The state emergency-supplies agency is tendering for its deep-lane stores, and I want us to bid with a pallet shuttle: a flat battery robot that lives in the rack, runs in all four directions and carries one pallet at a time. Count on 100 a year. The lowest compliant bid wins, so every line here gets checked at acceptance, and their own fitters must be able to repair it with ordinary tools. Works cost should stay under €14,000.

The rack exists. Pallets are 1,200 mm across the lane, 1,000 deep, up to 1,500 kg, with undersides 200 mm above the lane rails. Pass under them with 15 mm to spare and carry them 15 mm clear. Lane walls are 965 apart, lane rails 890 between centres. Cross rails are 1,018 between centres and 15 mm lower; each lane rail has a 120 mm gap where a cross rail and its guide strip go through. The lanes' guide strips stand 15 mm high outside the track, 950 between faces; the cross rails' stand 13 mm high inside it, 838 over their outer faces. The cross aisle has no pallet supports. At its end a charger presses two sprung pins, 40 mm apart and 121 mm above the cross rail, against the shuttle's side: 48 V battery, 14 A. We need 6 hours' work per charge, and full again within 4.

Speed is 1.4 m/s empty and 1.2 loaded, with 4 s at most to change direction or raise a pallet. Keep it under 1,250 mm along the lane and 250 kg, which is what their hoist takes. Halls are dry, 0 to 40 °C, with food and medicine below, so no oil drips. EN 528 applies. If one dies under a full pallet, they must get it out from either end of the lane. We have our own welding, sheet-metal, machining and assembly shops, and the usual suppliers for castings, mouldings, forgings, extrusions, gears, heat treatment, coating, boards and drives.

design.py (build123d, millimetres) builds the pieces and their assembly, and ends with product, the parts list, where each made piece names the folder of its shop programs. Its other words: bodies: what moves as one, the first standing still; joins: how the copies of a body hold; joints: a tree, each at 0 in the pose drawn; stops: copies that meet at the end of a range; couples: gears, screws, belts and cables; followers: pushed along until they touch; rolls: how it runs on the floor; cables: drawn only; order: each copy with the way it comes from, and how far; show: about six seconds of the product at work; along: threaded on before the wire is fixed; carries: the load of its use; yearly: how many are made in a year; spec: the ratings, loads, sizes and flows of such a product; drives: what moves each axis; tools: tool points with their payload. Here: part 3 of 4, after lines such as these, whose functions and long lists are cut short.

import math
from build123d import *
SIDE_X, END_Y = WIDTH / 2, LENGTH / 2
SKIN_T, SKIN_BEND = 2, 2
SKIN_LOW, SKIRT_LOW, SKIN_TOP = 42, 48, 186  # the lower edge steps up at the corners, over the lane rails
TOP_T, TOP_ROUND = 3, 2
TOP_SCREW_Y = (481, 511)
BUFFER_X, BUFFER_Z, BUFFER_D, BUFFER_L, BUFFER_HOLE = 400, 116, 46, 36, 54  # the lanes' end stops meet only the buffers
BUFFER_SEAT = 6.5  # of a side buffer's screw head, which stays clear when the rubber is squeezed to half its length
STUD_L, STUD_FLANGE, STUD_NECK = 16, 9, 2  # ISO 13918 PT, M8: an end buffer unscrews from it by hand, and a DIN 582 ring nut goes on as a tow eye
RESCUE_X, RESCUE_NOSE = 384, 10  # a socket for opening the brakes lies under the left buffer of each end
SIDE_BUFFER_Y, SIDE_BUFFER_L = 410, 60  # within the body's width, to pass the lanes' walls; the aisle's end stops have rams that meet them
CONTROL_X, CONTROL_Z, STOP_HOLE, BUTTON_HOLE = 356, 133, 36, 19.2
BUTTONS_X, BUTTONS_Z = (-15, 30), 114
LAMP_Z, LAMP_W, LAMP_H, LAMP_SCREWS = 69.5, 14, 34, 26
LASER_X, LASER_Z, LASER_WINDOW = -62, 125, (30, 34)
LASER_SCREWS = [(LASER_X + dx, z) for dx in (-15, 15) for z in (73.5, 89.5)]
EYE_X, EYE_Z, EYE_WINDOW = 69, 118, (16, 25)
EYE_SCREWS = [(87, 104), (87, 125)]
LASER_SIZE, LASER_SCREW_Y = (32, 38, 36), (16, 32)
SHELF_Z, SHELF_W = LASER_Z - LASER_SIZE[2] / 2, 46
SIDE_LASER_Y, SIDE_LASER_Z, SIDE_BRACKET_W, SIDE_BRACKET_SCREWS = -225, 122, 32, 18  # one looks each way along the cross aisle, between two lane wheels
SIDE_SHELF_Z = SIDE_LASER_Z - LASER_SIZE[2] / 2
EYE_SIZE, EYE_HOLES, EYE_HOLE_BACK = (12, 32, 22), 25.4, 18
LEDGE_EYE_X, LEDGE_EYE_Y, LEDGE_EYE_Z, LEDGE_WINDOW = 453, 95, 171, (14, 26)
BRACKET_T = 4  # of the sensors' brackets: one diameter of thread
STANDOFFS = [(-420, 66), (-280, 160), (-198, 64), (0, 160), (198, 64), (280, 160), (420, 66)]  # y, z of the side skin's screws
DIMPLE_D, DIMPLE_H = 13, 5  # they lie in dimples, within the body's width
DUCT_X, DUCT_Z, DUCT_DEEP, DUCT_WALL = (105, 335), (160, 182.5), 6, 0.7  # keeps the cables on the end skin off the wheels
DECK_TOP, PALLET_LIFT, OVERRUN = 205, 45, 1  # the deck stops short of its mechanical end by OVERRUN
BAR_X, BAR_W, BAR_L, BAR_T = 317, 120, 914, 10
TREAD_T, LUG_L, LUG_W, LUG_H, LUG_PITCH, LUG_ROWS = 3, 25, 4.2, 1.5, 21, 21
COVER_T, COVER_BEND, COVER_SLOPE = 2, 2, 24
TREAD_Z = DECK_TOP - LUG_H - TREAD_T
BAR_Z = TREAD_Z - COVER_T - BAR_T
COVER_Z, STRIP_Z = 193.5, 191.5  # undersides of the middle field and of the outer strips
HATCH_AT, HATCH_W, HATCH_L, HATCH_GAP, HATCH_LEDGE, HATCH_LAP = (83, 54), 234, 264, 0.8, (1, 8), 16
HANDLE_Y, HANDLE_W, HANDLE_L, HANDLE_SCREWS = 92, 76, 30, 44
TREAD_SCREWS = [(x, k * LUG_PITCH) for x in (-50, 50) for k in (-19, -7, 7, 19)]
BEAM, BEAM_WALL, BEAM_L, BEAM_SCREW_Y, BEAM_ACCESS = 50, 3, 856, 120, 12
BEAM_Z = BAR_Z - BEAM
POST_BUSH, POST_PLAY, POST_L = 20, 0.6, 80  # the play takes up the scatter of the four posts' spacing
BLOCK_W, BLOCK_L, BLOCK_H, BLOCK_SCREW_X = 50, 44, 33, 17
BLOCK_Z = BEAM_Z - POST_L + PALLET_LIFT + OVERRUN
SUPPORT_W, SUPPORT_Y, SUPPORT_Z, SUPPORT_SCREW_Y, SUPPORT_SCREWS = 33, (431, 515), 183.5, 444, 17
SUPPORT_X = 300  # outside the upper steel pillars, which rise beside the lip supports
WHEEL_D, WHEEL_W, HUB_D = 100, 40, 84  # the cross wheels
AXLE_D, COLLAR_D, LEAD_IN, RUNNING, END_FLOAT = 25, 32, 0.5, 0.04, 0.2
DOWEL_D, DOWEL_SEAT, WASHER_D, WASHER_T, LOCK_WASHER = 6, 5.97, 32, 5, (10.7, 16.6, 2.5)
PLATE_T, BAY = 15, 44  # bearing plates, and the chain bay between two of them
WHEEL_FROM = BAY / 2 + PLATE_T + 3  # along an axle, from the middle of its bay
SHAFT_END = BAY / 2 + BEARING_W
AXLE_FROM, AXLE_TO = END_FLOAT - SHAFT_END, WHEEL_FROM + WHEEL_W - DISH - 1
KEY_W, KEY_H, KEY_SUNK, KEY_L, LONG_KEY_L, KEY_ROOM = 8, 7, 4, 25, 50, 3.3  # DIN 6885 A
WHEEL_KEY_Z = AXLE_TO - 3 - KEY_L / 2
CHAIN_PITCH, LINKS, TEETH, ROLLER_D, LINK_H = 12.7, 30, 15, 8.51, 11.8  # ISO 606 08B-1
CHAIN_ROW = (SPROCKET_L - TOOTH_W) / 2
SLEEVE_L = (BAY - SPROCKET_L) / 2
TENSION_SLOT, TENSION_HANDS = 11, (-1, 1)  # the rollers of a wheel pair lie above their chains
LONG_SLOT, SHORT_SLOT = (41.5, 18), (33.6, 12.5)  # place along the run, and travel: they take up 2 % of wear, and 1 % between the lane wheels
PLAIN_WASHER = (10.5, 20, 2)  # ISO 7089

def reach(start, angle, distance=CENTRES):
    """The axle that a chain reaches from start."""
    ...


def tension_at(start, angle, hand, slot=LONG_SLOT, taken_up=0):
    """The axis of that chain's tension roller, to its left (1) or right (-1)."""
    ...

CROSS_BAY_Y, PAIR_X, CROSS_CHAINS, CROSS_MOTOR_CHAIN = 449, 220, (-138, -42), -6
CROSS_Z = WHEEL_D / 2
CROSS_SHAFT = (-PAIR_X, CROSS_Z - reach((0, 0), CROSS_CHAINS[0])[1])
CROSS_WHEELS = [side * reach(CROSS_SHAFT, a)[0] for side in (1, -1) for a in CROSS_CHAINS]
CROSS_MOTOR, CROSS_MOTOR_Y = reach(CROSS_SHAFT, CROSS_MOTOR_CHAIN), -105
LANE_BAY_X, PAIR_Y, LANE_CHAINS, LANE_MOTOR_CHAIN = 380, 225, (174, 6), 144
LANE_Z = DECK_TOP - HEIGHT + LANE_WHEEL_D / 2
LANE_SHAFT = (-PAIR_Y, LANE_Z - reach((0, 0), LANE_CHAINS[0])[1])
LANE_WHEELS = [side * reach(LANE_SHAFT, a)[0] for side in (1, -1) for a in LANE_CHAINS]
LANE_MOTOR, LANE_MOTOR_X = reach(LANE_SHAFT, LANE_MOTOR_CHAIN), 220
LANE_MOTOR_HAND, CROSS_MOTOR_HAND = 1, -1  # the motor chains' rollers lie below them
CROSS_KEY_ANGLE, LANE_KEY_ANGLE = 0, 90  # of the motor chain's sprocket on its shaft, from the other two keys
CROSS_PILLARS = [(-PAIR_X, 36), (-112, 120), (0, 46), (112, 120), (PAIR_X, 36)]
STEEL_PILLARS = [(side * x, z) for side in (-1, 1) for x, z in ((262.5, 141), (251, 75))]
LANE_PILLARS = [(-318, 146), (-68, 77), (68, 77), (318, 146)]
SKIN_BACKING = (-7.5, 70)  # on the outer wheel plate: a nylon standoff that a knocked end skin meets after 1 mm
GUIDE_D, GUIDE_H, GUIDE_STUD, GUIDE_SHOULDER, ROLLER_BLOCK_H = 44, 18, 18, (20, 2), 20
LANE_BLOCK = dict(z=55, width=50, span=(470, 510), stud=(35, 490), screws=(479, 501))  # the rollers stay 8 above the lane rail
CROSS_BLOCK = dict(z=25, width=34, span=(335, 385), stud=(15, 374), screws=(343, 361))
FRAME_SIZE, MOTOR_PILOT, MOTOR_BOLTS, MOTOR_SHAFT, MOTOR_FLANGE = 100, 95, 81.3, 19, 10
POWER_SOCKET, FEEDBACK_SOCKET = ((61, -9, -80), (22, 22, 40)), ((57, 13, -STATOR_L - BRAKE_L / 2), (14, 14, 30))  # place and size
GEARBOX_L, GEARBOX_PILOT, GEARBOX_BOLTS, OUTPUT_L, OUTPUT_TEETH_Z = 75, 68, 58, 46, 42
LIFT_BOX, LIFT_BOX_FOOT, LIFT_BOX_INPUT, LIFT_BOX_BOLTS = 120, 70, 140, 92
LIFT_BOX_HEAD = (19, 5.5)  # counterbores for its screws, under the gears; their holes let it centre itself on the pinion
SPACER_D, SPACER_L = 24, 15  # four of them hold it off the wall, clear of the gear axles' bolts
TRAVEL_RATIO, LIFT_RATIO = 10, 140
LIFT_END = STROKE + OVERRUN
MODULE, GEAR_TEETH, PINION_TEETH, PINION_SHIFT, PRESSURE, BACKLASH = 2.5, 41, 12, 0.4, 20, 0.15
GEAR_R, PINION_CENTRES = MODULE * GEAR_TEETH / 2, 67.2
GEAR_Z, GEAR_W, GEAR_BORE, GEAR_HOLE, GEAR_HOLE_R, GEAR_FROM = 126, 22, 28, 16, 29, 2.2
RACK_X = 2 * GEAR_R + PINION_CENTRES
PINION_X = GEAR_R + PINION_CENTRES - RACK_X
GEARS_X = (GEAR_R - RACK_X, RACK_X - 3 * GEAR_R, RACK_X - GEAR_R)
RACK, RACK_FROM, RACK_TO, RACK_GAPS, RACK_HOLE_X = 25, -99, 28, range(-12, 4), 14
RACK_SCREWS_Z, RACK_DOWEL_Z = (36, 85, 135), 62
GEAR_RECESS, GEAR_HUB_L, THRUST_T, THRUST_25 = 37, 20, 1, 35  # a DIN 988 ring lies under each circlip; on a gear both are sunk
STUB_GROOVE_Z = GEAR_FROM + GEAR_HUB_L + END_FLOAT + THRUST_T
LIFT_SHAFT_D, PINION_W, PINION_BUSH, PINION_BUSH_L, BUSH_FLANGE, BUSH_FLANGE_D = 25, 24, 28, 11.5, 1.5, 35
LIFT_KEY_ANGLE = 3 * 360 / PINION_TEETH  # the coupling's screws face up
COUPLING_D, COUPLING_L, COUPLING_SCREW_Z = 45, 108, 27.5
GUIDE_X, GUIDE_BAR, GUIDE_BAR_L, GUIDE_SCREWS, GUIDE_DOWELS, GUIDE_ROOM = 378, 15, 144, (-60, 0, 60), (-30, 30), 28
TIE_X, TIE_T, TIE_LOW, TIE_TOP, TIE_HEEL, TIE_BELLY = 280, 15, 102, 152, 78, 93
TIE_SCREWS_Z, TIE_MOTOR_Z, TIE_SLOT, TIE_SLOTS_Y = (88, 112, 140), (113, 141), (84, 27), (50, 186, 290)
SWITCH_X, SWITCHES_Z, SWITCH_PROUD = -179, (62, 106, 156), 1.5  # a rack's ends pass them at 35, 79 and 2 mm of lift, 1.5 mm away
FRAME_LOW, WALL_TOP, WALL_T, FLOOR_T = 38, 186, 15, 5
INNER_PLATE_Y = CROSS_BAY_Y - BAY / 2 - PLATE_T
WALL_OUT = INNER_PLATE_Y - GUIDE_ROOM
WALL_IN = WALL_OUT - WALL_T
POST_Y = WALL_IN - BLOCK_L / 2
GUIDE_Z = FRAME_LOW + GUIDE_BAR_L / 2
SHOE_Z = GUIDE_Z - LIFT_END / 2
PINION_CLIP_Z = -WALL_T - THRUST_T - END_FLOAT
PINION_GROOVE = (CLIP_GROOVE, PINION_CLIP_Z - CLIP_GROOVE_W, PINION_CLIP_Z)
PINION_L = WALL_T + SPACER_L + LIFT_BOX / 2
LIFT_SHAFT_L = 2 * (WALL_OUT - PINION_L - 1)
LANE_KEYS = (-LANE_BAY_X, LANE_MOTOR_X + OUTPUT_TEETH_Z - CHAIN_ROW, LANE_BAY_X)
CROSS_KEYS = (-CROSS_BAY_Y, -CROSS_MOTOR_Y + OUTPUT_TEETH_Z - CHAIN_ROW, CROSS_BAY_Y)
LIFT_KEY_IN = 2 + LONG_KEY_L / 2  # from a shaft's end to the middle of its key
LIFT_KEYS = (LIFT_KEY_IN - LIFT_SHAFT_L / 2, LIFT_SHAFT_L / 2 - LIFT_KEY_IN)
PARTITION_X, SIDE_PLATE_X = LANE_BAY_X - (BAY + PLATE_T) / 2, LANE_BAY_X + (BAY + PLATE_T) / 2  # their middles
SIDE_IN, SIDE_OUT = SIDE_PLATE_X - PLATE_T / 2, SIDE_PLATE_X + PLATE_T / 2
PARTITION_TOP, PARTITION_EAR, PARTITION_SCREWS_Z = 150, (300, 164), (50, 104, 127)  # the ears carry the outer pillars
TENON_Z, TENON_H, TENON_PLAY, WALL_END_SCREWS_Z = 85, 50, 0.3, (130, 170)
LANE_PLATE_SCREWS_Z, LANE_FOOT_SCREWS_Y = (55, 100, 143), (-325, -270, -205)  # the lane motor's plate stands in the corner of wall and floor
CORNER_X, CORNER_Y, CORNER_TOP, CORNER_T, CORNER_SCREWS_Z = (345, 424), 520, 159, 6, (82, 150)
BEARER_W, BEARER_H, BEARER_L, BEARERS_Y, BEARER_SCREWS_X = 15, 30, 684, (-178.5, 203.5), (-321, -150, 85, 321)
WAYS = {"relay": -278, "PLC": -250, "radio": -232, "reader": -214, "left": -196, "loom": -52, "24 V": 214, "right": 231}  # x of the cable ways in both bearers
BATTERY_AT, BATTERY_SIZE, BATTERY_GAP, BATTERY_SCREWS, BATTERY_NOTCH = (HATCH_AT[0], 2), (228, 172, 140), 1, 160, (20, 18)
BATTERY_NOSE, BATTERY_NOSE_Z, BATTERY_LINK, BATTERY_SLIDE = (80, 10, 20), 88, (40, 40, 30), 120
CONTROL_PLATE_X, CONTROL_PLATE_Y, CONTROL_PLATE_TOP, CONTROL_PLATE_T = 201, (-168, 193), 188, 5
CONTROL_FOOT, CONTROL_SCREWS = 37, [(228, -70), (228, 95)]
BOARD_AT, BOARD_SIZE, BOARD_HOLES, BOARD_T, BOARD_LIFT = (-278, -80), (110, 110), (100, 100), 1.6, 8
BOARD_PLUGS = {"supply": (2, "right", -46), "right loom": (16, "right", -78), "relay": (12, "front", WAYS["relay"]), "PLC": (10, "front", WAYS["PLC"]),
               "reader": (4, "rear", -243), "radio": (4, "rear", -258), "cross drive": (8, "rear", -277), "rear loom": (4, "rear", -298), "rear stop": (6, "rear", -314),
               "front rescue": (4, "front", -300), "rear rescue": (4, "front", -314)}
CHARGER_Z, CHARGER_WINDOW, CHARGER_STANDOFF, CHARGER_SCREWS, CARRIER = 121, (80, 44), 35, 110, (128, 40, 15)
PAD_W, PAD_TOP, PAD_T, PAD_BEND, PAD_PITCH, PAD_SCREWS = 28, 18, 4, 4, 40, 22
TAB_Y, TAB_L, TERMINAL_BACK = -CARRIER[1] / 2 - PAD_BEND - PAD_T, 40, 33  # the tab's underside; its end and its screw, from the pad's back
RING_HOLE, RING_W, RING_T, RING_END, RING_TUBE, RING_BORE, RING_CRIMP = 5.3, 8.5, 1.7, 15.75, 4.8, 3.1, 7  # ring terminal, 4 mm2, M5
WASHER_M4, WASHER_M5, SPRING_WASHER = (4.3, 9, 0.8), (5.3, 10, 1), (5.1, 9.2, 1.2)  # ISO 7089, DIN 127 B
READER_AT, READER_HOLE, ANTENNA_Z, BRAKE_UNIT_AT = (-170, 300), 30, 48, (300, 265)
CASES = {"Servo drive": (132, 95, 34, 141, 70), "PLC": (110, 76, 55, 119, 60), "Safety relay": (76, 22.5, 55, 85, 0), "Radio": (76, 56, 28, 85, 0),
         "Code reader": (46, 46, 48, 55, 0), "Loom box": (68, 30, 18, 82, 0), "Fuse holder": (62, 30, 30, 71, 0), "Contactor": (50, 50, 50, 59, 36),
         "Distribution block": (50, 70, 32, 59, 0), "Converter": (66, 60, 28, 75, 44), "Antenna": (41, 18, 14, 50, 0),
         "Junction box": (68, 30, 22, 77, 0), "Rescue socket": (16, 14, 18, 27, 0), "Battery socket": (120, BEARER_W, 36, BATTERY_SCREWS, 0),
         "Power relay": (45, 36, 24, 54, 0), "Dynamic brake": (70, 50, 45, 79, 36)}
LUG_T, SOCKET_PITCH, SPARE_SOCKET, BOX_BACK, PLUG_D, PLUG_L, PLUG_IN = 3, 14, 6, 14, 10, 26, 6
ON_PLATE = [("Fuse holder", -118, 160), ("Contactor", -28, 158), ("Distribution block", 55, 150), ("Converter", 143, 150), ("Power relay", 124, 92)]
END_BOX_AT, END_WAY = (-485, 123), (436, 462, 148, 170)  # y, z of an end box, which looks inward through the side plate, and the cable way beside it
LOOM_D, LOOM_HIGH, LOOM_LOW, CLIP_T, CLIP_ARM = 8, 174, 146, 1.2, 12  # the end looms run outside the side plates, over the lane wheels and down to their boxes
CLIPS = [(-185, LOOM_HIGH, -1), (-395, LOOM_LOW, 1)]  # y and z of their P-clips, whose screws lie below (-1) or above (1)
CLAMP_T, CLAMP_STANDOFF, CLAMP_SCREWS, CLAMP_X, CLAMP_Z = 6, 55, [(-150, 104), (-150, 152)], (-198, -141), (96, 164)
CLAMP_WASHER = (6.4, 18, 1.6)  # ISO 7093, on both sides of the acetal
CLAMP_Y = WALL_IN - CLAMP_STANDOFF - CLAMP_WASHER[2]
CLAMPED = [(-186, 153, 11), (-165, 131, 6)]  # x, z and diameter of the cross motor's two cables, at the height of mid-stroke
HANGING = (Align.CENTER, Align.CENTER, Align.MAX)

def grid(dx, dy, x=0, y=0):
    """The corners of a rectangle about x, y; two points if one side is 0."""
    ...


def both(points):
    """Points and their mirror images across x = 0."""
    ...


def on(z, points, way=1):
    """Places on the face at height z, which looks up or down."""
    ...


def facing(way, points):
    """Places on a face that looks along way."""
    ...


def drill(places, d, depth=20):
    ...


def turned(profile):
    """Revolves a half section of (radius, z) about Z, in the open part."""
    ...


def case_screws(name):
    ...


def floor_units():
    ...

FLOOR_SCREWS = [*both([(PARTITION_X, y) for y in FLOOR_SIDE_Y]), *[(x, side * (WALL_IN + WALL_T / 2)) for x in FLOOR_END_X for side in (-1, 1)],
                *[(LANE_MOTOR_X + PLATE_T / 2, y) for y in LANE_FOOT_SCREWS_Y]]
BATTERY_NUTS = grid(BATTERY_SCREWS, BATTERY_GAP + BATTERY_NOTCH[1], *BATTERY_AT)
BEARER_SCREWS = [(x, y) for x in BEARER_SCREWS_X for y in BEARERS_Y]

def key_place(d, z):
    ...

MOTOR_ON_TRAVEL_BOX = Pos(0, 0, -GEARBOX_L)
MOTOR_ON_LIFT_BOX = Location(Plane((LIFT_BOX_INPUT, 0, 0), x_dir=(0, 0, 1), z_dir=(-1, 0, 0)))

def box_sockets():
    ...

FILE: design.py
def make_laser_sensor():
    """It stands on z = 0 and looks along -Y."""
    width, deep, high = LASER_SIZE
    with BuildPart() as sensor:
        Box(width, deep, high, align=(Align.CENTER, Align.MIN, Align.MIN))
        chamfer(sensor.edges().filter_by(Axis.Y), 1.5)
        with Locations((0, 0, high / 2)):  # front glass, with sender and receiver
            Box(width - 6, 1.6, 20, mode=Mode.SUBTRACT)
        for x, d in ((-5, 11), (7, 6)):
            drill(facing((0, -1, 0), [(x, 0, high / 2)]), d, 2)
        drill(on(0, [(0, y - 1) for y in LASER_SCREW_Y], -1), 4, 8)
    return sensor.part


def make_eye():
    """A photoelectric sensor; its lenses lie at z = 0 and look along +Z."""
    with BuildPart() as eye:
        Box(*EYE_SIZE, align=HANGING)
        drill(on(0, grid(0, 10)), 8, 1)
        drill(facing((1, 0, 0), [(EYE_SIZE[0] / 2, y, -EYE_HOLE_BACK) for _, y in grid(0, EYE_HOLES)]), 3.2)
    return eye.part


def make_duct():
    """Its adhesive back lies on y = 0; it runs along X."""
    with BuildPart() as duct:
        with BuildSketch(Plane.YZ):
            with Locations((DUCT_DEEP / 2, 0)):
                RectangleRounded(DUCT_DEEP, DUCT_Z[1] - DUCT_Z[0], 1)
                Rectangle(DUCT_DEEP - 2 * DUCT_WALL, DUCT_Z[1] - DUCT_Z[0] - 2 * DUCT_WALL, mode=Mode.SUBTRACT)
        extrude(amount=(DUCT_X[1] - DUCT_X[0]) / 2, both=True)
    return duct.part


def make_p_clip():
    """It lies on z = 0; the cable runs along Y, and the screw is at +X."""
    r, bend, end = (LOOM_D + CLIP_T) / 2, 1 + CLIP_T / 2, CLIP_ARM + 5
    axis, leg = r + CLIP_T / 2, 1.5 * CLIP_T + 0.2
    fall = math.degrees(math.asin((axis - leg - bend) / (r + bend)))
    foot = (r + bend) * math.cos(math.radians(fall))
    with BuildPart() as clip:
        with BuildLine(Plane.XZ) as band:
            Line((end, CLIP_T / 2), (0, CLIP_T / 2))
            CenterArc((0, axis), r, -90, -270 - fall)
            CenterArc((foot, leg + bend), bend, 180 - fall, 90 + fall)
            Line((foot, leg), (end, leg))
        with BuildSketch(Plane.YZ.offset(end)):
            with Locations((0, CLIP_T / 2)):
                Rectangle(10, CLIP_T)
        sweep(path=band.line)
        drill(on(2 * CLIP_T + 1, [(CLIP_ARM, 0)]), 4.4)
    return clip.part


def make_switch():
    """An inductive barrel switch; its face lies at z = 0."""
    with BuildPart() as switch:
        turned([(0, 0), (4, 0), (4, 24), (3, 24), (3, 28), (0, 28)])
    return switch.part


# ================================================================ where each copy sits, and the order in which it goes in
# The bolts in the ends of axles and posts have wedge-lock washers; every other screw goes in with medium thread locker.
# Chains, lift gears, racks and guide bars are brushed with adhesive grease at assembly and at each service.
PLACES, BODIES, JOINS, JOINTS, COUPLES, TYRES = {}, {"frame": []}, [], [], [], []
UP, DOWN, OVER, HALF_TURN = (0, 0, 1), (0, 0, -1), Rot(180, 0, 0), Rot(0, 0, 180)
ENDS = (Location(), HALF_TURN)


def upright(origin, way):
    """A frame with Y up and Z along way."""
    return Location(Plane(origin, x_dir=Vector(UP).cross(Vector(way)), z_dir=way))


CROSS, LANE = upright((0, 0, 0), (0, -1, 0)), upright((0, 0, 0), (1, 0, 0))


def station(frame, point, z, side=1, angle=0):
    """A frame on an axle, with Z outward and its key on X."""
    return frame * Pos(*point, side * z) * Rot(0, 0, angle) * (Location() if side > 0 else OVER)


def tidy(vector):
    return [round(v, 3) + 0 for v in vector]


def along(at, sign=1):
    return tidy(at.z_axis.direction * sign)


def put(name, body, *places):
    known = PLACES.setdefault(name, [])
    names = [f"{name}-{len(known) + k + 1}" for k in range(len(places))]
    known += places
    BODIES.setdefault(body, []).extend(names)
    return names


def go(names, way=UP, travel=60):
    return [{"put": names, "from": list(way), "travel": travel}]


def fit(name, body, at, travel=60, sign=1):
    """One copy, which comes in along its own Z."""
    return go(put(name, body, at), along(at, sign), travel)


def last(name, back=0):
    return f"{name}-{len(PLACES[name]) - back}"


def group(name, steps, way=UP, travel=60):
    return [{"group": name, "steps": steps}, *go(["@" + name], way, travel)]


def screws(name, body, places):
    return go(put(name, body, *places), along(places[0]), int(name.rpartition("x")[2]) + 2)


def on_face(at, z, points, way=1):
    return [at * p for p in on(z, points, way)]


def key_in(name, body, at, d, z, then=None):
    """A key drops into its seat; where the shaft stands in a bay, it comes along the shaft first."""
    names, out = put(name, body, at * key_place(d, z)), at.x_axis.direction * (KEY_SUNK + 1)
    return [{"put": names, "path": [tidy(out), tidy(at.z_axis.direction * then)]}] if then else go(names, tidy(out.normalized()), 10)


def hinge(name, on_body, at, moves=None):
    JOINTS.append({"name": name, "type": "hinge", "on": on_body, "moves": moves or name, "at": tidy(at.position), "axis": along(at)})


def bearing(at, plate, body, turning):
    """On a travel shaft: pressed into its plate, and bonded to the shaft."""
    rings = put("Bearing outer ring", body, at) + put("Bearing inner ring", turning, at)
    JOINS.extend([[rings[0], plate, "press"], [rings[1], turning.capitalize() + "-1", "glue"]])
    return rings


def axle_bearings(at, axle_copy, body, turning):
    """Both are pressed on to the axle; their outer rings then slide into the plates."""
    steps = []
    for name, z, sign in (("Bearing", AXLE_FROM, -1), ("Wheel bearing", BAY / 2, 1)):
        rings = put(name + " outer ring", body, at * Pos(0, 0, z)) + put(name + " inner ring", turning, at * Pos(0, 0, z))
        JOINS.append([rings[1], axle_copy, "press"])
        steps += go(rings, along(at, sign), 50)
    return steps


def dowel(body, at, plate):
    """It is pressed half way into the face at z = 0."""
    steps = fit("Dowel 6x20", body, at * Pos(0, 0, -10), 15)
    JOINS.append([last("Dowel 6x20"), plate, "press"])
    return steps


def stud_roller(name, body, at):
    roller = f"{name.lower()} {len(PLACES.get(name, [])) + 1}"
    hinge(roller, body, at)
    return go(put(name + " stud", body, at) + put(name, roller, at), along(at, -1), 30)


def tensioner(body, at):
    """The roller is pushed along its slot until the chain has no slack, and locked by the nut on the plate's other face."""
    washer = at * Pos(0, 0, PLATE_T)
    return stud_roller("Tension roller", body, at) + fit("Washer M10", body, washer, 15) + fit("Nut M10", body, washer * Pos(0, 0, PLAIN_WASHER[2]), 15)


def guide_roller(name, body, block, x, y, out, hand):
    """A block with its roller, on the face at x, y that looks along out; hand -1 turns the block over."""
    at = Location(Plane((x, y, block["z"] + ROLLER_BLOCK_H / 2), x_dir=out, z_dir=(0, 0, hand)))
    stud = Pos((at * Pos(*block["stud"])).position - (0, 0, ROLLER_BLOCK_H / 2))
    steps = fit(name, body, at) + stud_roller("Guide roller", body, stud)
    return group(last(name), steps, out, 50) + screws("Cap screw M6x30", body, [at * p for p in facing((-1, 0, 0), [(-PLATE_T, s, 0) for s in block["screws"]])])


def end_bolt(body, at):
    lock = at * Pos(0, 0, WASHER_T)
    return fit("End washer", body, at, 20) + fit("Lock washer", body, lock, 10) + screws("Hex bolt M10x20", body, [lock * Pos(0, 0, LOCK_WASHER[2])])


def set_screw(body, at, d, z):
    return screws("Set screw M6x8", body, [at * Location(Plane((d / 2 + KEY_H - KEY_SUNK + 8, 0, z), z_dir=(1, 0, 0)))])


def chain_lie(angle, key):
    """How a chain lies whose run leaves at angle, and where the key of the sprocket at its far end then points."""
    plain = (angle + 90 - key) % (360 / TEETH) == 0
    return Rot(0, 0, angle) * (Location() if plain else OVER), angle + (90 - 180 / TEETH) * (1 if plain else -1)


def chain(drive, z, angle, follows, drives, between, key=0):
    names = put("Chain", drive["body"], drive["frame"] * Pos(*drive["shaft"], z) * chain_lie(angle, key)[0])
    COUPLES.append({"follows": follows, "drive": drives, "between": between, "belt": names[0]})
    return [{"put": names, "in_place": "wound"}]


def motor(tag, body, at):
    """A servo motor, keyed into its gearbox."""
    rotor = tag + " rotor"
    parts = [*put("Motor stator", body, at), *put("Motor rotor", rotor, at), *put("Motor brake", body, at), *put("Motor encoder", body, at)]
    hinge(rotor, body, at)
    return go(parts, along(at, -1), 45) + screws("Cap screw M8x25", body, on_face(at, -MOTOR_FLANGE, grid(MOTOR_BOLTS, MOTOR_BOLTS), -1))

def travel_motor(drive, z, angle, plate, turn):
    """Gearbox, motor and sprocket on their plate."""
    tag, body = drive["tag"], drive["body"]
    at = station(drive["frame"], reach(drive["shaft"], angle), z, 1, turn)
    out = station(drive["frame"], reach(drive["shaft"], angle), z, 1, chain_lie(angle, drive["key"])[1])
    output = tag + " gearbox output"
    parts = [*put("Travel gearbox", body, at), *put("Travel gearbox input", tag + " rotor", at * MOTOR_ON_TRAVEL_BOX), *put("Travel gearbox output", output, out)]
    hinge(output, body, at)
    COUPLES.append({"follows": tag + " rotor", "drive": output, "ratio": TRAVEL_RATIO, "between": parts[1:], "unit": True})
    roller = station(drive["frame"], tension_at(drive["shaft"], angle, drive["hand"]), z + PLATE_T) * OVER
    return [*plate, *tensioner(body, roller), *go(parts, along(at, -1), 55), *screws("Cap screw M6x25", body, on_face(at, PLATE_T, grid(GEARBOX_BOLTS, GEARBOX_BOLTS))),
            *motor(tag, body, at * MOTOR_ON_TRAVEL_BOX), *fit("Sprocket", output, out * Pos(0, 0, OUTPUT_TEETH_Z - CHAIN_ROW), 35),
            *set_screw(output, out, AXLE_D, OUTPUT_TEETH_Z - CHAIN_ROW)]


def shaft_sprocket(drive, z):
    at, body = station(drive["frame"], drive["shaft"], 0, 1, drive["key"]), drive["tag"] + " shaft"
    return [*key_in("Key 25", body, at, AXLE_D, z), *fit("Sprocket", body, at * Pos(0, 0, z), drive["bay"] + 60 - z), *set_screw(body, at, AXLE_D, z)]


def wheel_body(drive, side, k):
    return f"{drive['tag']} wheel {k + (1 if side > 0 else 5)}"


def wheel_station(drive, side, k):
    angle = chain_lie(drive["chains"][k], 0)[1] if k < 2 else 90
    return station(drive["frame"], (drive["wheels"][k], drive["z"]), drive["bay"], side, angle)


def plate_place(drive, side, outer):
    way = drive["frame"].z_axis.direction * side
    return upright(way * (drive["bay"] + (BAY / 2 + PLATE_T) * (1 if outer else -1)), way * (-1 if outer else 1))


def pillar_screws(drive, at):
    return [step for _, screw, points in drive["pillars"] for step in screws(screw, drive["body"], on_face(at, 0, points, -1))]


def bearing_plate(name, drive, side, outer):
    """A plate with the long shaft's bearing pressed in; an outer one carries the tension rollers, an inner one the pillars."""
    at, body = plate_place(drive, side, outer), drive["body"]
    in_bay = lambda point, z: station(drive["frame"], point, drive["bay"] + z, side)
    steps = fit(name, body, at)
    steps += go(bearing(in_bay(drive["shaft"], BAY / 2 if outer else -SHAFT_END), last(name), body, drive["tag"] + " shaft"), along(at), 15)
    if outer:
        for angle, hand in zip(drive["chains"], TENSION_HANDS):
            steps += tensioner(body, in_bay(tension_at(drive["shaft"], angle, hand, drive["slot"]), BAY / 2))
    else:
        for pillar, _, points in drive["pillars"]:
            steps += go(put(pillar, body, *on_face(at, PLATE_T + BAY / 2, points)), along(at), 10)
        steps += pillar_screws(drive, at)
    return steps


def wheel_row(drive, side, outer_plate):
    """Axles, sprockets and chains go into the bay, the outer plate closes it, and four wheels go on."""
    tag, shaft = drive["tag"], drive["tag"] + " shaft"
    at = station(drive["frame"], drive["shaft"], drive["bay"], side)
    out = along(at)
    steps = [*key_in("Key 25", shaft, at, AXLE_D, 0, 60), *fit("Double sprocket", shaft, at), *set_screw(shaft, at, AXLE_D, 0), *fit("Sleeve", shaft, at * Pos(0, 0, (BAY - SLEEVE_L) / 2))]
    chains = []
    for k in range(4):
        axle_at, body = wheel_station(drive, side, k), wheel_body(drive, side, k)
        hinge(body, drive["body"], station(drive["frame"], (drive["wheels"][k], drive["z"]), side * (drive["bay"] + WHEEL_FROM + WHEEL_W / 2)))
        name = "Driven axle" if k < 2 else "Idle axle"
        parts = fit(name, body, axle_at)
        if k < 2:
            parts += [*key_in("Key 25", body, axle_at, AXLE_D, 0), *go(put("Sprocket", body, axle_at * OVER if k else axle_at), out, 90),
                      *fit("Sleeve", body, axle_at * Pos(0, 0, (BAY - SLEEVE_L) / 2))]
            chains += chain(drive, side * (drive["bay"] + (-CHAIN_ROW if k else CHAIN_ROW)), drive["chains"][k], body, tag + " travel", [last("Sprocket"), last("Double sprocket")])
        steps += group(body + " axle", parts + axle_bearings(axle_at, last(name), drive["body"], body), out)
    steps += chains + group(f"{tag} outer plate {side}", bearing_plate(outer_plate, drive, side, True), out, 70)
    steps += pillar_screws(drive, plate_place(drive, side, True))
    for k in range(4):
        axle_at, body = wheel_station(drive, side, k), wheel_body(drive, side, k)
        hub, tyre = (put(name, body, axle_at * Pos(0, 0, WHEEL_FROM))[0] for name in drive["wheel"])
        wheel = go([hub, tyre], out, 50)
        if tag == "cross":
            JOINS.append([tyre, hub, "overmould"])
            TYRES.append([body, tyre])
            wheel = group(body, go([hub]) + go([tyre], out), out, 50)
        steps += key_in("Key 25", body, axle_at, AXLE_D, WHEEL_KEY_Z, 40) + wheel + end_bolt(body, axle_at * Pos(0, 0, AXLE_TO + 1))
    return steps


CROSS_DRIVE = dict(tag="cross", body="lift frame", frame=CROSS, bay=CROSS_BAY_Y, shaft=CROSS_SHAFT, key=CROSS_KEY_ANGLE, chains=CROSS_CHAINS, wheels=CROSS_WHEELS, z=CROSS_Z,
                   pillars=[("Pillar", "Sunk screw M10x25", CROSS_PILLARS), ("Steel pillar", "Sunk screw M8x25", STEEL_PILLARS)],
                   hand=CROSS_MOTOR_HAND, slot=LONG_SLOT, wheel=("Hub", "Tyre"))
LANE_DRIVE = dict(tag="lane", body="frame", frame=LANE, bay=LANE_BAY_X, shaft=LANE_SHAFT, key=LANE_KEY_ANGLE, chains=LANE_CHAINS, wheels=LANE_WHEELS, z=LANE_Z,
                  pillars=[("Pillar", "Sunk screw M10x25", LANE_PILLARS)], hand=LANE_MOTOR_HAND, slot=SHORT_SLOT, wheel=("Lane wheel centre", "Lane wheel tread"))
LIFT_AT = station(CROSS, (PINION_X, GEAR_Z), 0, 1, LIFT_KEY_ANGLE)
LIFT_BOX_AT = station(CROSS, (PINION_X, GEAR_Z), LIFT_BOX_FOOT + SPACER_L - WALL_IN)
END_BOX = upright((SIDE_OUT + LUG_T, *END_BOX_AT), (-1, 0, 0)) * Rot(0, 0, 90)
BOX_PLUGS = sorted(on_face(END_BOX, CASES["Loom box"][2], box_sockets()), key=lambda at: tidy(at.position))  # the row nearer the skin first, each from the bottom up
del BOX_PLUGS[SPARE_SOCKET]
GEAR_NAMES = {side: [f"{end} gear {k}" for k in (1, 2, 3)] for side, end in ((1, "front"), (-1, "rear"))}


def end_wall(side):
    """A wall with its row of lift gears, guide bars and post blocks; the rear one carries the lift motor, and the front one is screwed to the lane motor's plate."""
    face = lambda x, z, depth=0, angle=0: station(CROSS, (x, z), WALL_OUT - depth, side, angle)
    inner = lambda x, z: face(x, z, WALL_T) * OVER
    pinion, out = face(PINION_X, GEAR_Z, 0, LIFT_KEY_ANGLE), along(face(0, 0))
    steps = fit("End wall", "frame", CROSS * Pos(0, 0, WALL_IN if side > 0 else -WALL_OUT)) + fit("Flanged bush", "frame", pinion, 20)
    JOINS.append([last("Flanged bush"), last("End wall"), "press"])
    steps += fit("Pinion shaft", "lift shaft", pinion, PINION_L + 5) + fit("Thrust ring 25", "lift shaft", pinion * Pos(0, 0, PINION_CLIP_Z + 0.05), PINION_L, -1)
    steps += fit("Circlip 25", "lift shaft", pinion * Pos(0, 0, PINION_GROOVE[1] + 0.05), PINION_L, -1)
    steps += key_in("Key 50", "lift shaft", pinion, LIFT_SHAFT_D, LIFT_KEY_IN - PINION_L)
    for x in GEARS_X:
        steps += fit("Gear axle", "frame", face(x, GEAR_Z), 15) + end_bolt("frame", inner(x, GEAR_Z))
    if side < 0:
        at = LIFT_BOX_AT * MOTOR_ON_LIFT_BOX
        parts = [*put("Lift gearbox", "frame", LIFT_BOX_AT), *put("Lift gearbox input", "lift rotor", at), *put("Lift gearbox output", "lift shaft", LIFT_BOX_AT * Rot(0, 0, LIFT_KEY_ANGLE))]
        COUPLES.append({"follows": "lift rotor", "drive": "lift shaft", "ratio": LIFT_RATIO, "between": parts[1:], "unit": True})
        bolts = grid(LIFT_BOX_BOLTS, LIFT_BOX_BOLTS, PINION_X, GEAR_Z)
        steps += go(put("Gearbox spacer", "frame", *[inner(x, z) for x, z in bolts]), along(LIFT_BOX_AT), 20)
        steps += group("lift drive", go(parts) + motor("lift", "frame", at), along(LIFT_BOX_AT), 80)
        steps += screws("Button screw M10x40", "frame", [face(x, z, LIFT_BOX_HEAD[1]) for x, z in bolts])
        clamp, t = CROSS * Pos(0, 0, -CLAMP_Y), CLAMP_WASHER[2]
        pair = lambda name, z: go(put(name, "frame", *on_face(clamp, z, CLAMP_SCREWS)), along(clamp), 18)
        steps += pair("Standoff M6x55", -CLAMP_STANDOFF - t) + pair("Large washer", -t) + fit("Cable clamp", "frame", clamp, 10)
        steps += pair("Large washer", CLAMP_T) + pair("Button screw M6x16", CLAMP_T + t)
    else:
        for z in SWITCHES_Z:
            steps += fit("Lift switch", "frame", face(SWITCH_X, z, -SWITCH_PROUD) * OVER, 15) + fit("Thin nut M8", "frame", inner(SWITCH_X, z), 20)
    for k, (x, body) in enumerate(zip(GEARS_X, GEAR_NAMES[side])):
        at = face(x, GEAR_Z, -GEAR_FROM, 0 if k else 180)
        steps += group(body, fit("Lift gear", body, at) + fit("Gear bush", body, at, 25, -1), out, 30)
        steps += fit("Thrust ring 25", "frame", face(x, GEAR_Z, THRUST_T - STUB_GROOVE_Z), 10) + fit("Circlip 25", "frame", face(x, GEAR_Z, -STUB_GROOVE_Z - 0.05), 10)
        JOINS.append([last("Gear bush"), last("Lift gear"), "press"])
        hinge(body, "frame", station(CROSS, (x, GEAR_Z), side * WALL_OUT))
    for x in (-1, 1):
        for z in GUIDE_DOWELS:
            steps += dowel("frame", face(x * GUIDE_X, GUIDE_Z + z), last("End wall"))
        steps += fit("Guide bar", "frame", face(x * GUIDE_X, GUIDE_Z), 20) + screws("Cap screw M5x25", "frame", [inner(x * GUIDE_X, GUIDE_Z + z) for z in GUIDE_SCREWS])
        block = ENDS[side < 0] * Pos(side * x * BAR_X, -POST_Y, BLOCK_Z)
        steps += group(f"post block {side} {x}", fit("Post block", "frame", block) + fit("Post bush", "frame", block * Pos(0, 0, 4), 35))
        JOINS.append([last("Post bush"), last("Post block"), "press"])
        steps += screws("Cap screw M8x25", "frame", [face(x * BAR_X + dx, BLOCK_Z + BLOCK_H / 2) for dx in (-BLOCK_SCREW_X, BLOCK_SCREW_X)])
    steps = group(f"end wall {side}", steps, out, 150)
    lane_plate = [(LANE_MOTOR_X + PLATE_T / 2, z) for z in LANE_PLATE_SCREWS_Z if side > 0]
    return steps + screws("Cap screw M8x30", "frame", [face(x, z) for x, z in both([(PARTITION_X, z) for z in PARTITION_SCREWS_Z]) + lane_plate])


def cased(name, at, screw="Button screw M4x8"):
    return fit(name, "frame", at, 30) + screws(screw, "frame", on_face(at, LUG_T, case_screws(name)))


def floor():
    """The floor plate, with all that is wired on the bench."""
    at = Pos(0, 0, FRAME_LOW - FLOOR_T)
    steps = fit("Floor plate", "frame", at)
    nuts = put("Flush nut M6", "frame", *on_face(at, 0, BATTERY_NUTS))
    JOINS.extend([nut, "Floor plate-1", "press"] for nut in nuts)
    steps += go(nuts, DOWN, 10) + go(put("Bearer", "frame", *[Pos(0, y, FRAME_LOW) for y in BEARERS_Y]))
    steps += screws("Sunk screw M5x12", "frame", on_face(at, 0, BEARER_SCREWS, -1))
    steps += cased("Battery socket", Pos(BATTERY_AT[0], BEARERS_Y[0], FRAME_LOW + BEARER_H), "Button screw M4x10")
    for name, place in floor_units():
        steps += cased(name, place)
    board = Pos(*BOARD_AT, FRAME_LOW + BOARD_LIFT)
    steps += go(put("Standoff M3x8", "frame", *on_face(board, -BOARD_LIFT, grid(*BOARD_HOLES))), UP, 10) + fit("Interface board", "frame", board, 20)
    steps += screws("Button screw M3x6", "frame", on_face(board, BOARD_T, grid(*BOARD_HOLES)))
    panel = fit("Control plate", "frame", Location())
    for name, y, z in ON_PLATE:
        panel += cased(name, LANE * Pos(y, z, CONTROL_PLATE_X + CONTROL_PLATE_T))
    steps += group("control plate", panel) + go(put("Button screw M4x10", "frame", *on(FRAME_LOW + CONTROL_PLATE_T, CONTROL_SCREWS)), UP, 160)
    return group("floor", steps, DOWN, 160) + screws("Sunk screw M5x12", "frame", on_face(at, 0, FLOOR_SCREWS, -1))


def chassis():
    at = station(LANE, LANE_SHAFT, 0)
    hinge("lane travel", "frame", at, "lane shaft")
    plate = fit("Lane motor plate", "frame", upright((LANE_MOTOR_X + PLATE_T, 0, 0), (-1, 0, 0)))
    plate += go(bearing(at * Pos(0, 0, LANE_MOTOR_X), last("Lane motor plate"), "frame", "lane shaft"), (-1, 0, 0), 15)
    steps = travel_motor(LANE_DRIVE, LANE_MOTOR_X, LANE_MOTOR_CHAIN, plate, 0) + fit("Lane shaft", "lane shaft", at, 210, -1) + shaft_sprocket(LANE_DRIVE, LANE_KEYS[1])
    steps += chain(LANE_DRIVE, LANE_MOTOR_X + OUTPUT_TEETH_Z, LANE_MOTOR_CHAIN, "lane gearbox output", "lane travel", [last("Sprocket", 1), last("Sprocket")], LANE_KEY_ANGLE)
    for side in (1, -1):
        steps += group(f"partition {side}", bearing_plate("Partition", LANE_DRIVE, side, False), (side, 0, 0), 80)
    steps += end_wall(-1)
    middle = Pos(0, 0, LIFT_SHAFT_L / 2 + 0.5)
    shaft = fit("Lift shaft", "lift shaft", LIFT_AT) + [s for z in LIFT_KEYS for s in key_in("Key 50", "lift shaft", LIFT_AT, LIFT_SHAFT_D, z)]
    steps += group("lift shaft", shaft + fit("Coupling", "lift shaft", LIFT_AT * middle), along(LIFT_AT), 80) + end_wall(1)
    hinge("lift shaft", "frame", LIFT_AT)
    for way in (-1, 1):
        steps += set_screw("lift shaft", LIFT_AT * middle, LIFT_SHAFT_D, way * COUPLING_SCREW_Z)
    steps += floor()
    for side in (1, -1):
        steps += wheel_row(LANE_DRIVE, side, "Side plate")
        steps += screws("Cap screw M5x25", "frame", on_face(plate_place(LANE_DRIVE, side, True), 0, both([(WALL_IN + WALL_T / 2, z) for z in WALL_END_SCREWS_Z]), -1))
    return steps


def lift_frame():
    """Ties and cross drive drop in from above; the inner wheel plates slide on with their racks in mesh and their shoes on the bars."""
    tie = lambda side: fit("Tie", "lift frame", LANE * Pos(0, 0, side * TIE_X - TIE_T / 2))
    at = station(CROSS, CROSS_SHAFT, 0)
    hinge("cross travel", "lift frame", at, "cross shaft")
    plate = fit("Cross motor plate", "lift frame", upright((0, CROSS_MOTOR_Y - PLATE_T, 0), (0, 1, 0)))
    plate += go(bearing(at * Pos(0, 0, -CROSS_MOTOR_Y), last("Cross motor plate"), "lift frame", "cross shaft"), (0, 1, 0), 15)
    drive = travel_motor(CROSS_DRIVE, -CROSS_MOTOR_Y, CROSS_MOTOR_CHAIN, plate, 180) + fit("Cross shaft", "cross shaft", at, 620) + shaft_sprocket(CROSS_DRIVE, CROSS_KEYS[1])
    drive += chain(CROSS_DRIVE, OUTPUT_TEETH_Z - CROSS_MOTOR_Y, CROSS_MOTOR_CHAIN, "cross gearbox output", "cross travel", [last("Sprocket", 1), last("Sprocket")], CROSS_KEY_ANGLE)
    drive += go(tie(-1)[0]["put"], (-1, 0, 0), 20)
    drive += screws("Sunk screw M8x30", "lift frame", facing((-1, 0, 0), [(-TIE_X - TIE_T / 2, CROSS_MOTOR_Y - PLATE_T / 2, z) for z in TIE_MOTOR_Z]))
    steps = group("cross drive", drive, UP, 150) + go(tie(1)[0]["put"], UP, 120)
    for side in (1, -1):
        at = plate_place(CROSS_DRIVE, side, False)
        plate = bearing_plate("Inner wheel plate", CROSS_DRIVE, side, False)
        for x in (-1, 1):
            hole = x * (RACK_X + RACK_HOLE_X)
            plate += dowel("lift frame", at * Pos(hole, RACK_DOWEL_Z) * OVER, last("Inner wheel plate"))
            plate += go(put("Rack", "lift frame", at * (Pos(-RACK_X, GEAR_Z, -RACK) if x < 0 else Pos(RACK_X, GEAR_Z, 0) * Rot(0, 180, 0))), along(at, -1), 15)
            plate += screws("Cap screw M8x25", "lift frame", on_face(at, PLATE_T - 9, [(hole, z) for z in RACK_SCREWS_Z]))
            shoe = at * Pos(x * GUIDE_X, SHOE_Z)
            plate += fit("Guide shoe", "lift frame", shoe, 20, -1) + end_bolt("lift frame", shoe * Pos(0, 0, PLATE_T))
            plate += guide_roller("Cross roller block", "lift frame", CROSS_BLOCK, 0, -side * (INNER_PLATE_Y + PLATE_T), along(at), x)
        steps += group(f"inner wheel plate {side}", plate, along(at), 110)
        steps += screws("Cap screw M8x25", "lift frame", on_face(at, PLATE_T - 9, both([(TIE_X, z) for z in TIE_SCREWS_Z])))
        steps += wheel_row(CROSS_DRIVE, side, "Outer wheel plate")
        steps += fit("Nylon standoff", "lift frame", *on_face(plate_place(CROSS_DRIVE, side, True), 0, [SKIN_BACKING], -1), 15)
    return steps


def push_button(face, x, z):
    at = face * Pos(x, z, 0)
    return go(put("Push button", "frame", at) + put("Push button cap", "frame", at), along(at), 35) + fit("Push button nut", "frame", at * Pos(0, 0, -SKIN_T) * OVER, 35)


def end_fittings(end):
    """End box, buffers, lamps, stop button, rescue socket and end skin, at the near end or turned to the far one."""
    front = end * CROSS
    out = along(front)
    box = end * END_BOX
    steps = fit("Loom box", "frame", box, 30, -1) + screws("Button screw M4x12", "frame", on_face(box, 0, case_screws("Loom box"), -1))
    steps += go(put("Plug", "frame", *[end * at for at in BOX_PLUGS]), along(box), PLUG_IN + 2)
    for side in (1, -1):
        face, name = front * Pos(0, 0, CORNER_Y + CORNER_T), "Corner plate" if side > 0 else "Left corner plate"
        parts = fit(name, "frame", front * Pos(0, 0, CORNER_Y) if side > 0 else face * Rot(0, 180, 0))
        stud = face * Pos(side * BUFFER_X, BUFFER_Z)
        parts += fit("Weld stud", "frame", stud, 10) + fit("Buffer", "frame", stud, STUD_L + 2)
        JOINS.append([last("Weld stud"), last(name), "weld"])
        parts += fit("Lamp", "frame", face * Pos(side * CONTROL_X, LAMP_Z), 10) + screws("Button screw M3x12", "frame", on_face(face, -CORNER_T, grid(0, LAMP_SCREWS, side * CONTROL_X, LAMP_Z), -1))
        if side > 0:
            at = face * Pos(CONTROL_X, CONTROL_Z)
            parts += go(put("Stop button", "frame", at) + put("Stop button head", "frame", at), out, 45) + fit("Stop button nut", "frame", at * Pos(0, 0, -CORNER_T) * OVER * Rot(0, 0, 30), 40)
        else:
            parts += cased("Rescue socket", face * Pos(-RESCUE_X, BUFFER_Z, -CORNER_T) * OVER * Rot(0, 0, 90))
        steps += group(last(name), parts, out) + screws("Cap screw M6x16", "frame", on_face(face, 0, [(side * SIDE_PLATE_X, z) for z in CORNER_SCREWS_Z]))
    face, inside = front * Pos(0, 0, END_Y), end * Pos(0, SKIN_T - END_Y, 0)
    skin = fit("End skin", "frame", end) + fit("Skin top", "frame", end * Pos(0, 0, SKIN_TOP - TOP_T), 10)
    JOINS.append([last("Skin top"), last("End skin"), "weld"])
    for side in (1, -1):
        skin += go(put("Cable duct", "frame", inside * Pos(side * sum(DUCT_X) / 2, 0, sum(DUCT_Z) / 2)), along(front, -1), 25)
        JOINS.append([last("Cable duct"), last("End skin"), "glue"])
    for x, z in ((-CONTROL_X, CONTROL_Z), *[(x, BUTTONS_Z) for x in BUTTONS_X]):
        skin += push_button(face, x, z)
    laser = fit("Laser bracket", "frame", inside) + fit("Laser sensor", "frame", inside * Pos(LASER_X, 1, SHELF_Z), 10)
    laser += screws("Button screw M4x10", "frame", on_face(inside, SHELF_Z - BRACKET_T, [(LASER_X, y) for y in LASER_SCREW_Y], -1))
    at = face * Pos(EYE_X, EYE_Z, -SKIN_T - 1)
    eye = fit("Eye bracket", "frame", inside) + go(put("Photoelectric sensor", "frame", at), tidy(-at.x_axis.direction), 10)
    eye += screws("Button screw M3x16", "frame", [at * p for p in facing((-1, 0, 0), [(-EYE_SIZE[0] / 2, y, -EYE_HOLE_BACK) for _, y in grid(0, EYE_HOLES)])])
    skin += group(last("Laser sensor"), laser, along(front, -1)) + group(last("Eye bracket"), eye, along(front, -1)) + screws("Button screw M4x6", "frame", on_face(face, 0, LASER_SCREWS + EYE_SCREWS))
    return steps + group(last("End skin"), skin, out, 90) + screws("Button screw M4x10", "frame", on_face(end, SKIN_TOP, both([(SIDE_PLATE_X, -y) for y in TOP_SCREW_Y])))


def charging_pad(at):
    """A pad, screwed through the carrier, with its cable's lug under the tab."""
    back = on_face(at, -CARRIER[2], grid(0, PAD_SCREWS), -1)
    steps = fit("Charging pad", "frame", at, TAB_L + 5) + screws("Sunk screw M4x30", "frame", on_face(at, PAD_T, grid(0, PAD_SCREWS)))
    steps += go(put("Washer M4", "frame", *back), along(at, -1), 12) + go(put("Lock nut M4", "frame", *[p * Pos(0, 0, WASHER_M4[2]) for p in back]), along(at, -1), 12)
    under = at * Location(Plane((0, TAB_Y, -TERMINAL_BACK), x_dir=(0, 0, -1), z_dir=(0, -1, 0)))
    over = under * Pos(0, 0, -PAD_T) * OVER
    steps += fit("Ring terminal", "frame", under, 10) + screws("Cap screw M5x16", "frame", [under * Pos(0, 0, RING_T)])
    for name, z in (("Washer M5", 0), ("Spring washer M5", WASHER_M5[2]), ("Nut M5", WASHER_M5[2] + SPRING_WASHER[2])):
        steps += fit(name, "frame", over * Pos(0, 0, z), 12)
    return steps


def lane_rollers():
    ways = [(side, end.x_axis.direction * side) for end in ENDS for side in (1, -1)]
    return [step for side, way in ways for step in guide_roller("Roller block", "frame", LANE_BLOCK, way.X * SIDE_OUT, 0, tidy(way), -side)]


def side_fittings(end):
    """Sensors, buffers and side skin, on the right or turned to the left; charging pads on the right, antenna on the left."""
    face = end * LANE * Pos(0, 0, SIDE_OUT)
    out, top, steps = along(face), LEDGE_EYE_Z + EYE_SIZE[2] / 2, []
    for y in (-LEDGE_EYE_Y, LEDGE_EYE_Y):
        holes = grid(EYE_HOLES, 0, y, top - EYE_HOLE_BACK)
        steps += go(put("Standoff M3x30", "frame", *on_face(face, 0, holes)), out, 10) + go(put("Photoelectric sensor", "frame", end * Pos(LEDGE_EYE_X, y, top)), out, 10)
        steps += screws("Button screw M3x20", "frame", on_face(face, 30 + EYE_SIZE[0], holes))
    steps += go(put("Side bracket", "frame", end * Pos(SIDE_OUT, SIDE_LASER_Y)), out, 20)
    steps += screws("Button screw M4x12", "frame", on_face(face, BRACKET_T, grid(SIDE_BRACKET_SCREWS, 0, SIDE_LASER_Y, SIDE_LASER_Z)))
    shelf = end * Pos(SIDE_X - SKIN_T, SIDE_LASER_Y, SIDE_SHELF_Z) * Rot(0, 0, 90)
    steps += fit("Laser sensor", "frame", shelf * Pos(0, 1), 10) + screws("Button screw M4x10", "frame", on_face(shelf, -BRACKET_T, [(0, y) for y in LASER_SCREW_Y], -1))
    buffers = both([(SIDE_BUFFER_Y, BUFFER_Z)])
    steps += go(put("Side buffer", "frame", *on_face(face, 0, buffers)), out, 10) + go(put("Cap screw M6x16", "frame", *on_face(face, BUFFER_SEAT, buffers)), out, SIDE_BUFFER_L + 12)
    t, high = CLAMP_WASHER[2], CARRIER[2]
    at = face * Pos(0, CHARGER_Z, CHARGER_STANDOFF + t)
    pair = lambda name, z: go(put(name, "frame", *on_face(at, z, grid(CHARGER_SCREWS, 0))), out, 32)
    pads = fit("Pad carrier", "frame", at)
    if end is ENDS[0]:
        pads += [step for place in on_face(at, high, grid(PAD_PITCH, 0)) for step in charging_pad(place)]
    else:
        steps += cased("Antenna", face * Pos(0, ANTENNA_Z), "Button screw M4x12")
    steps += pair("Standoff M6x35", -CHARGER_STANDOFF - t) + pair("Large washer", -t) + group(last("Pad carrier"), pads, out)
    steps += pair("Large washer", high) + pair("Button screw M6x30", high + t)
    clips = [face * Pos(y, z) * Rot(0, 0, 90 * way) for y, z, way in CLIPS]
    steps += go(put("P-clip", "frame", *clips), out, 15) + screws("Button screw M4x10", "frame", [at * Pos(CLIP_ARM, 0, 2 * CLIP_T + 0.2) for at in clips])
    steps += go(put("Standoff M6x55", "frame", *on_face(face, 0, STANDOFFS)), out, 15) + go(put("Side skin", "frame", end), out, 70)
    return steps + screws("Button screw M6x10", "frame", on_face(face, SIDE_X - DIMPLE_H - SIDE_OUT, STANDOFFS))


def battery():
    """Both packs go in through the hatch: the front one first, which then slides forward on to its socket."""
    front, rear = (Pos(*BATTERY_AT, FRAME_LOW) * end * Pos(0, -(BATTERY_SIZE[1] + BATTERY_GAP) / 2) for end in ENDS)
    lift = BATTERY_SIZE[2] + 30
    steps = [{"put": put("Battery", "frame", front), "path": [[0, BATTERY_SLIDE, 0], [0, 0, lift]]}] + fit("Battery", "frame", rear, lift)
    return steps + go(put("Cap screw M6x8", "frame", *on(FRAME_LOW + LUG_T, BATTERY_NUTS)), UP, lift)

def deck():
    steps = group("deck cover", fit("Deck cover", "deck", Location()) + fit("Hatch frame", "deck", Pos(*HATCH_AT, COVER_Z - COVER_T), 10, -1))
    JOINS.append(["Hatch frame-1", "Deck cover-1", "weld"])  # spot welds, not a seam
    for end in ENDS:
        at = end * Pos(BAR_X, 0, BAR_Z)
        bar = fit("Lift bar", "deck", at) + fit("Deck beam", "deck", at * Pos(0, 0, -BEAM / 2), 10, -1)
        bar += go(put("Cap screw M6x12", "deck", *on_face(at, -BEAM_WALL, grid(0, 2 * BEAM_SCREW_Y), -1)), DOWN, BEAM + 12)
        bar += go(put("Deck post", "deck", *on_face(at, -BEAM, grid(0, 2 * POST_Y))), DOWN) + screws("Sunk screw M8x25", "deck", on_face(at, BAR_T, grid(0, 2 * POST_Y)))
        for turn in ENDS:
            support = end * Pos(SUPPORT_X, 0, SUPPORT_Z) * turn
            bar += fit("Lip support", "deck", support, 10, -1) + screws("Button screw M5x12", "deck", on_face(support, 0, grid(SUPPORT_SCREWS, 0, 0, SUPPORT_SCREW_Y), -1))
        tread = end * Pos(BAR_X, 0, TREAD_Z)
        steps += group(last("Lift bar"), bar, DOWN, 30) + fit("Tread", "deck", tread, 10) + screws("Sunk screw M4x12", "deck", on_face(tread, TREAD_T, TREAD_SCREWS))
    steps = group("deck", steps, UP, 150)
    for at in on(BEAM_Z - POST_L, grid(2 * BAR_X, 2 * POST_Y), -1):
        steps += end_bolt("deck", at)
    steps += battery()
    at = Pos(*HATCH_AT, COVER_Z)
    hatch = fit("Hatch", "deck", at) + go(put("Handle", "deck", *on_face(at, COVER_T, grid(0, 2 * HANDLE_Y))), UP, 10)
    JOINS.append(["Hatch-1", "Hatch frame-1", "rests"])
    return steps + group("hatch", hatch + screws("Button screw M3x6", "deck", on_face(at, 0, grid(HANDLE_SCREWS, 2 * HANDLE_Y), -1)), UP, 20)


ORDER = [*chassis(), *lift_frame(), *lane_rollers(), *[step for end in ENDS for step in side_fittings(end) + end_fittings(end)], *deck()]
JOINTS += [{"name": "lift", "type": "slide", "on": "frame", "moves": "lift frame", "at": [0, 0, GEAR_Z], "axis": list(UP), "range": [0, LIFT_END]},
           {"name": "pallet lift", "type": "slide", "on": "frame", "moves": "deck", "at": [0, 0, BEAM_Z], "axis": list(UP), "range": [0, PALLET_LIFT + OVERRUN]}]
# The motor turns the lift shaft, its pinions turn the gears, and the outer gears raise all four racks;
# the couples run the other way, from the lift by one of its racks
COUPLES += [{"follows": "front gear 1", "drive": "lift", "ratio": -math.degrees(1 / GEAR_R), "between": ["Lift gear-4", "Rack-1"]},
            {"follows": "lift shaft", "drive": "front gear 1", "ratio": -GEAR_TEETH / PINION_TEETH, "between": ["Pinion shaft-2", "Lift gear-4"]},
            *[{"follows": GEAR_NAMES[side][k], "drive": "lift shaft", "ratio": -PINION_TEETH / GEAR_TEETH, "between": [f"Lift gear-{gear}", f"Pinion shaft-{pinion}"]}
              for side, k, gear, pinion in ((1, 1, 5, 2), (-1, 0, 1, 1), (-1, 1, 2, 1))],
            *[{"follows": GEAR_NAMES[side][2], "drive": GEAR_NAMES[side][1], "ratio": -1, "between": [f"Lift gear-{gear}", f"Lift gear-{gear - 1}"]} for side, gear in ((1, 6), (-1, 3))]]


def copies(name, shape):
    return [shape.moved(at) for at in PLACES[name]]


# ================================================================ cables, all
RED, BLACK, POWER, FEEDBACK, SIGNAL, STOP_LEAD = "red plastic", "black plastic", "orange plastic", "green plastic", "grey plastic", "yellow plastic"
WAY_Z, TERMINAL_Z, PLUG_Z = FRAME_LOW + BEARER_H / 2, 79, 52  # cable ways, the drives' terminals, the board's plugs
DUCT_Y, DUCT_LANES, END_WAY_Z = SKIN_T + DUCT_DEEP / 2 - END_Y, [162.5 + 3.4 * k for k in range(6)], 163


def plug(name):
    _, edge, at = BOARD_PLUGS[name]
    x, y = (middle + size / 2 for middle, size in zip(BOARD_AT, BOARD_SIZE))
    return {"right": (x - 1, at, PLUG_Z), "rear": (at, y - 1, PLUG_Z), "front": (at, y - BOARD_SIZE[1] + 1, PLUG_Z)}[edge]


def cable(d, finish, *corners, end=ENDS[0], loop=None):
    """Straight runs, with a bend of a good three diameters at each corner; a loop hangs on from there, by a sideways bow, to a socket on the lift frame."""
    p = [(end * Pos(*q)).position for q in corners]
    ways = [(b - a).normalized() for a, b in zip(p, p[1:])]
    through = [(p[0], ways[0])]
    for q, a, b in zip(p[1:], ways, ways[1:]):
        back = 3.2 * d * math.tan(math.radians(a.get_angle(b) / 2))
        through += [(q - a * back, a), (q + b * back, b)]
    through = [["frame", tidy(q), tidy(way)] for q, way in [*through, (p[-1], ways[-1])]]
    return {"d": d, "finish": finish, "through": through + [[body, tidy(q), tidy(ways[-1])] for body, q in zip(("frame", "lift frame"), loop or ())]}


def sockets(k):
    """The mouths of a motor's power and feedback sockets; the lane motor's face forward."""
    at, way = PLACES["Motor stator"][k], -1 if k else 1
    return [tuple((at * Pos(x, y, z + way * length / 2)).position) for (x, y, z), (_, _, length) in (POWER_SOCKET, FEEDBACK_SOCKET)]


def power_cables():
    z = TERMINAL_Z
    (lane, lane_back), (lift, lift_back), (cross, cross_back) = (sockets(k) for k in range(3))
    right, left, low = WAYS["right"], WAYS["left"], WAYS["24 V"]
    ((x1, z1, thick), (x2, z2, thin)), clamp = CLAMPED, CLAMP_Y - CLAMP_T
    front, top, link = BEARERS_Y[0], FRAME_LOW + BEARER_H + CASES["Battery socket"][2], BATTERY_LINK[1] + BATTERY_GAP / 2
    under, crimp, pad = TIE_BELLY - 6, tuple((PLACES["Ring terminal"][0] * Pos(RING_END, 0, RING_TUBE / 2)).position), PAD_PITCH / 2
    return [
        cable(8, RED, (125, front, top), (125, front, 160), (222, front, 160), (222, -149, 160)),  # battery socket to fuse
        cable(8, BLACK, (137, front, top), (137, front, 136), (224, front, 136), (224, -100, 122), (224, 30, 122)),  # battery socket to distribution block
        cable(12, BLACK, *[(BATTERY_AT[0], BATTERY_AT[1] + way * link, 163) for way in (-1, 1)]),  # plug-in link between the packs
        cable(8, RED, (222, -87, 158), (222, -53, 158)), cable(8, RED, (222, -3, 158), (222, 30, 158)),  # fuse to contactor to block
        cable(5, RED, (214, -95, 145), (214, -95, 100), (214, 102, 100)), cable(3, BLACK, (220, 102, 105), (220, 76, 105), (220, 76, 116)),  # both taps to the power relay; its coil's return
        cable(5, RED, (222, 130, 109), (222, 130, 121)), cable(4, BLACK, (222, 80, 135), (222, 110, 135)),  # to the converter
        cable(6, BLACK, (low, 160, 120), (low, 160, WAY_Z), (low, 224, WAY_Z), (left, 224, WAY_Z), (left, plug("supply")[1], WAY_Z), plug("supply")),
        cable(10, BLACK, (228, 37, 115), (228, 37, z), (262, -22, z), (262, -78, z)),  # block to the three drives
        cable(10, BLACK, (228, 54, 115), (228, 54, z), (294, 54, z), (294, 103, z)),
        cable(10, BLACK, (right, 72, 115), (right, 72, WAY_Z), (right, 233, WAY_Z), (-115, 233, WAY_Z), (-168, 233, z), (-214, 233, z), (-214, 115, z), (-250, 115, z)),
        cable(11, POWER, (256, 127, z), (256, 175, z), (256, *lift[1:]), lift),
        cable(6, FEEDBACK, (268, 127, z), (268, 165, z), (268, *lift_back[1:]), lift_back),
        cable(8, POWER, (294, 127, z), (294, 231, z - 3)),  # the lift motor's phases to the dynamic brake
        cable(11, POWER, (256, -102, z), (256, -128, z), (190, -197, 100), (150, *lane[1:]), lane),
        cable(6, FEEDBACK, (269, -102, z), (269, -129, z), (196, -206, 100), (150, -238, 148), (125, *lane_back[1:]), lane_back),
        cable(thick, POWER, (-258, 127, z), (-258, 275, z), (x1, 351, z), (x1, 351, z1), (x1, clamp, z1), loop=[(x1 + 18, 230, z1), cross]),
        cable(thin, FEEDBACK, (-270, 127, z), (-270, 287, z), (-200, 363, z), (x2, 363, z), (x2, 363, z2), (x2, clamp, z2), loop=[(x2 + 12, 245, z2), cross_back]),
        *[cable(4.5, finish, (crimp[0], y, crimp[2]), (398, y, crimp[2]), (370, y, under), (268, y, under), (x, y, 97), (x, -110, 97), (x, front, high + 16), (195, front, high + 16),
                (168, front, high), (143, front, high))  # charging pads to battery socket
          for finish, y, x, high in ((RED, -pad, 243, 92), (BLACK, pad, 236, 99))]]
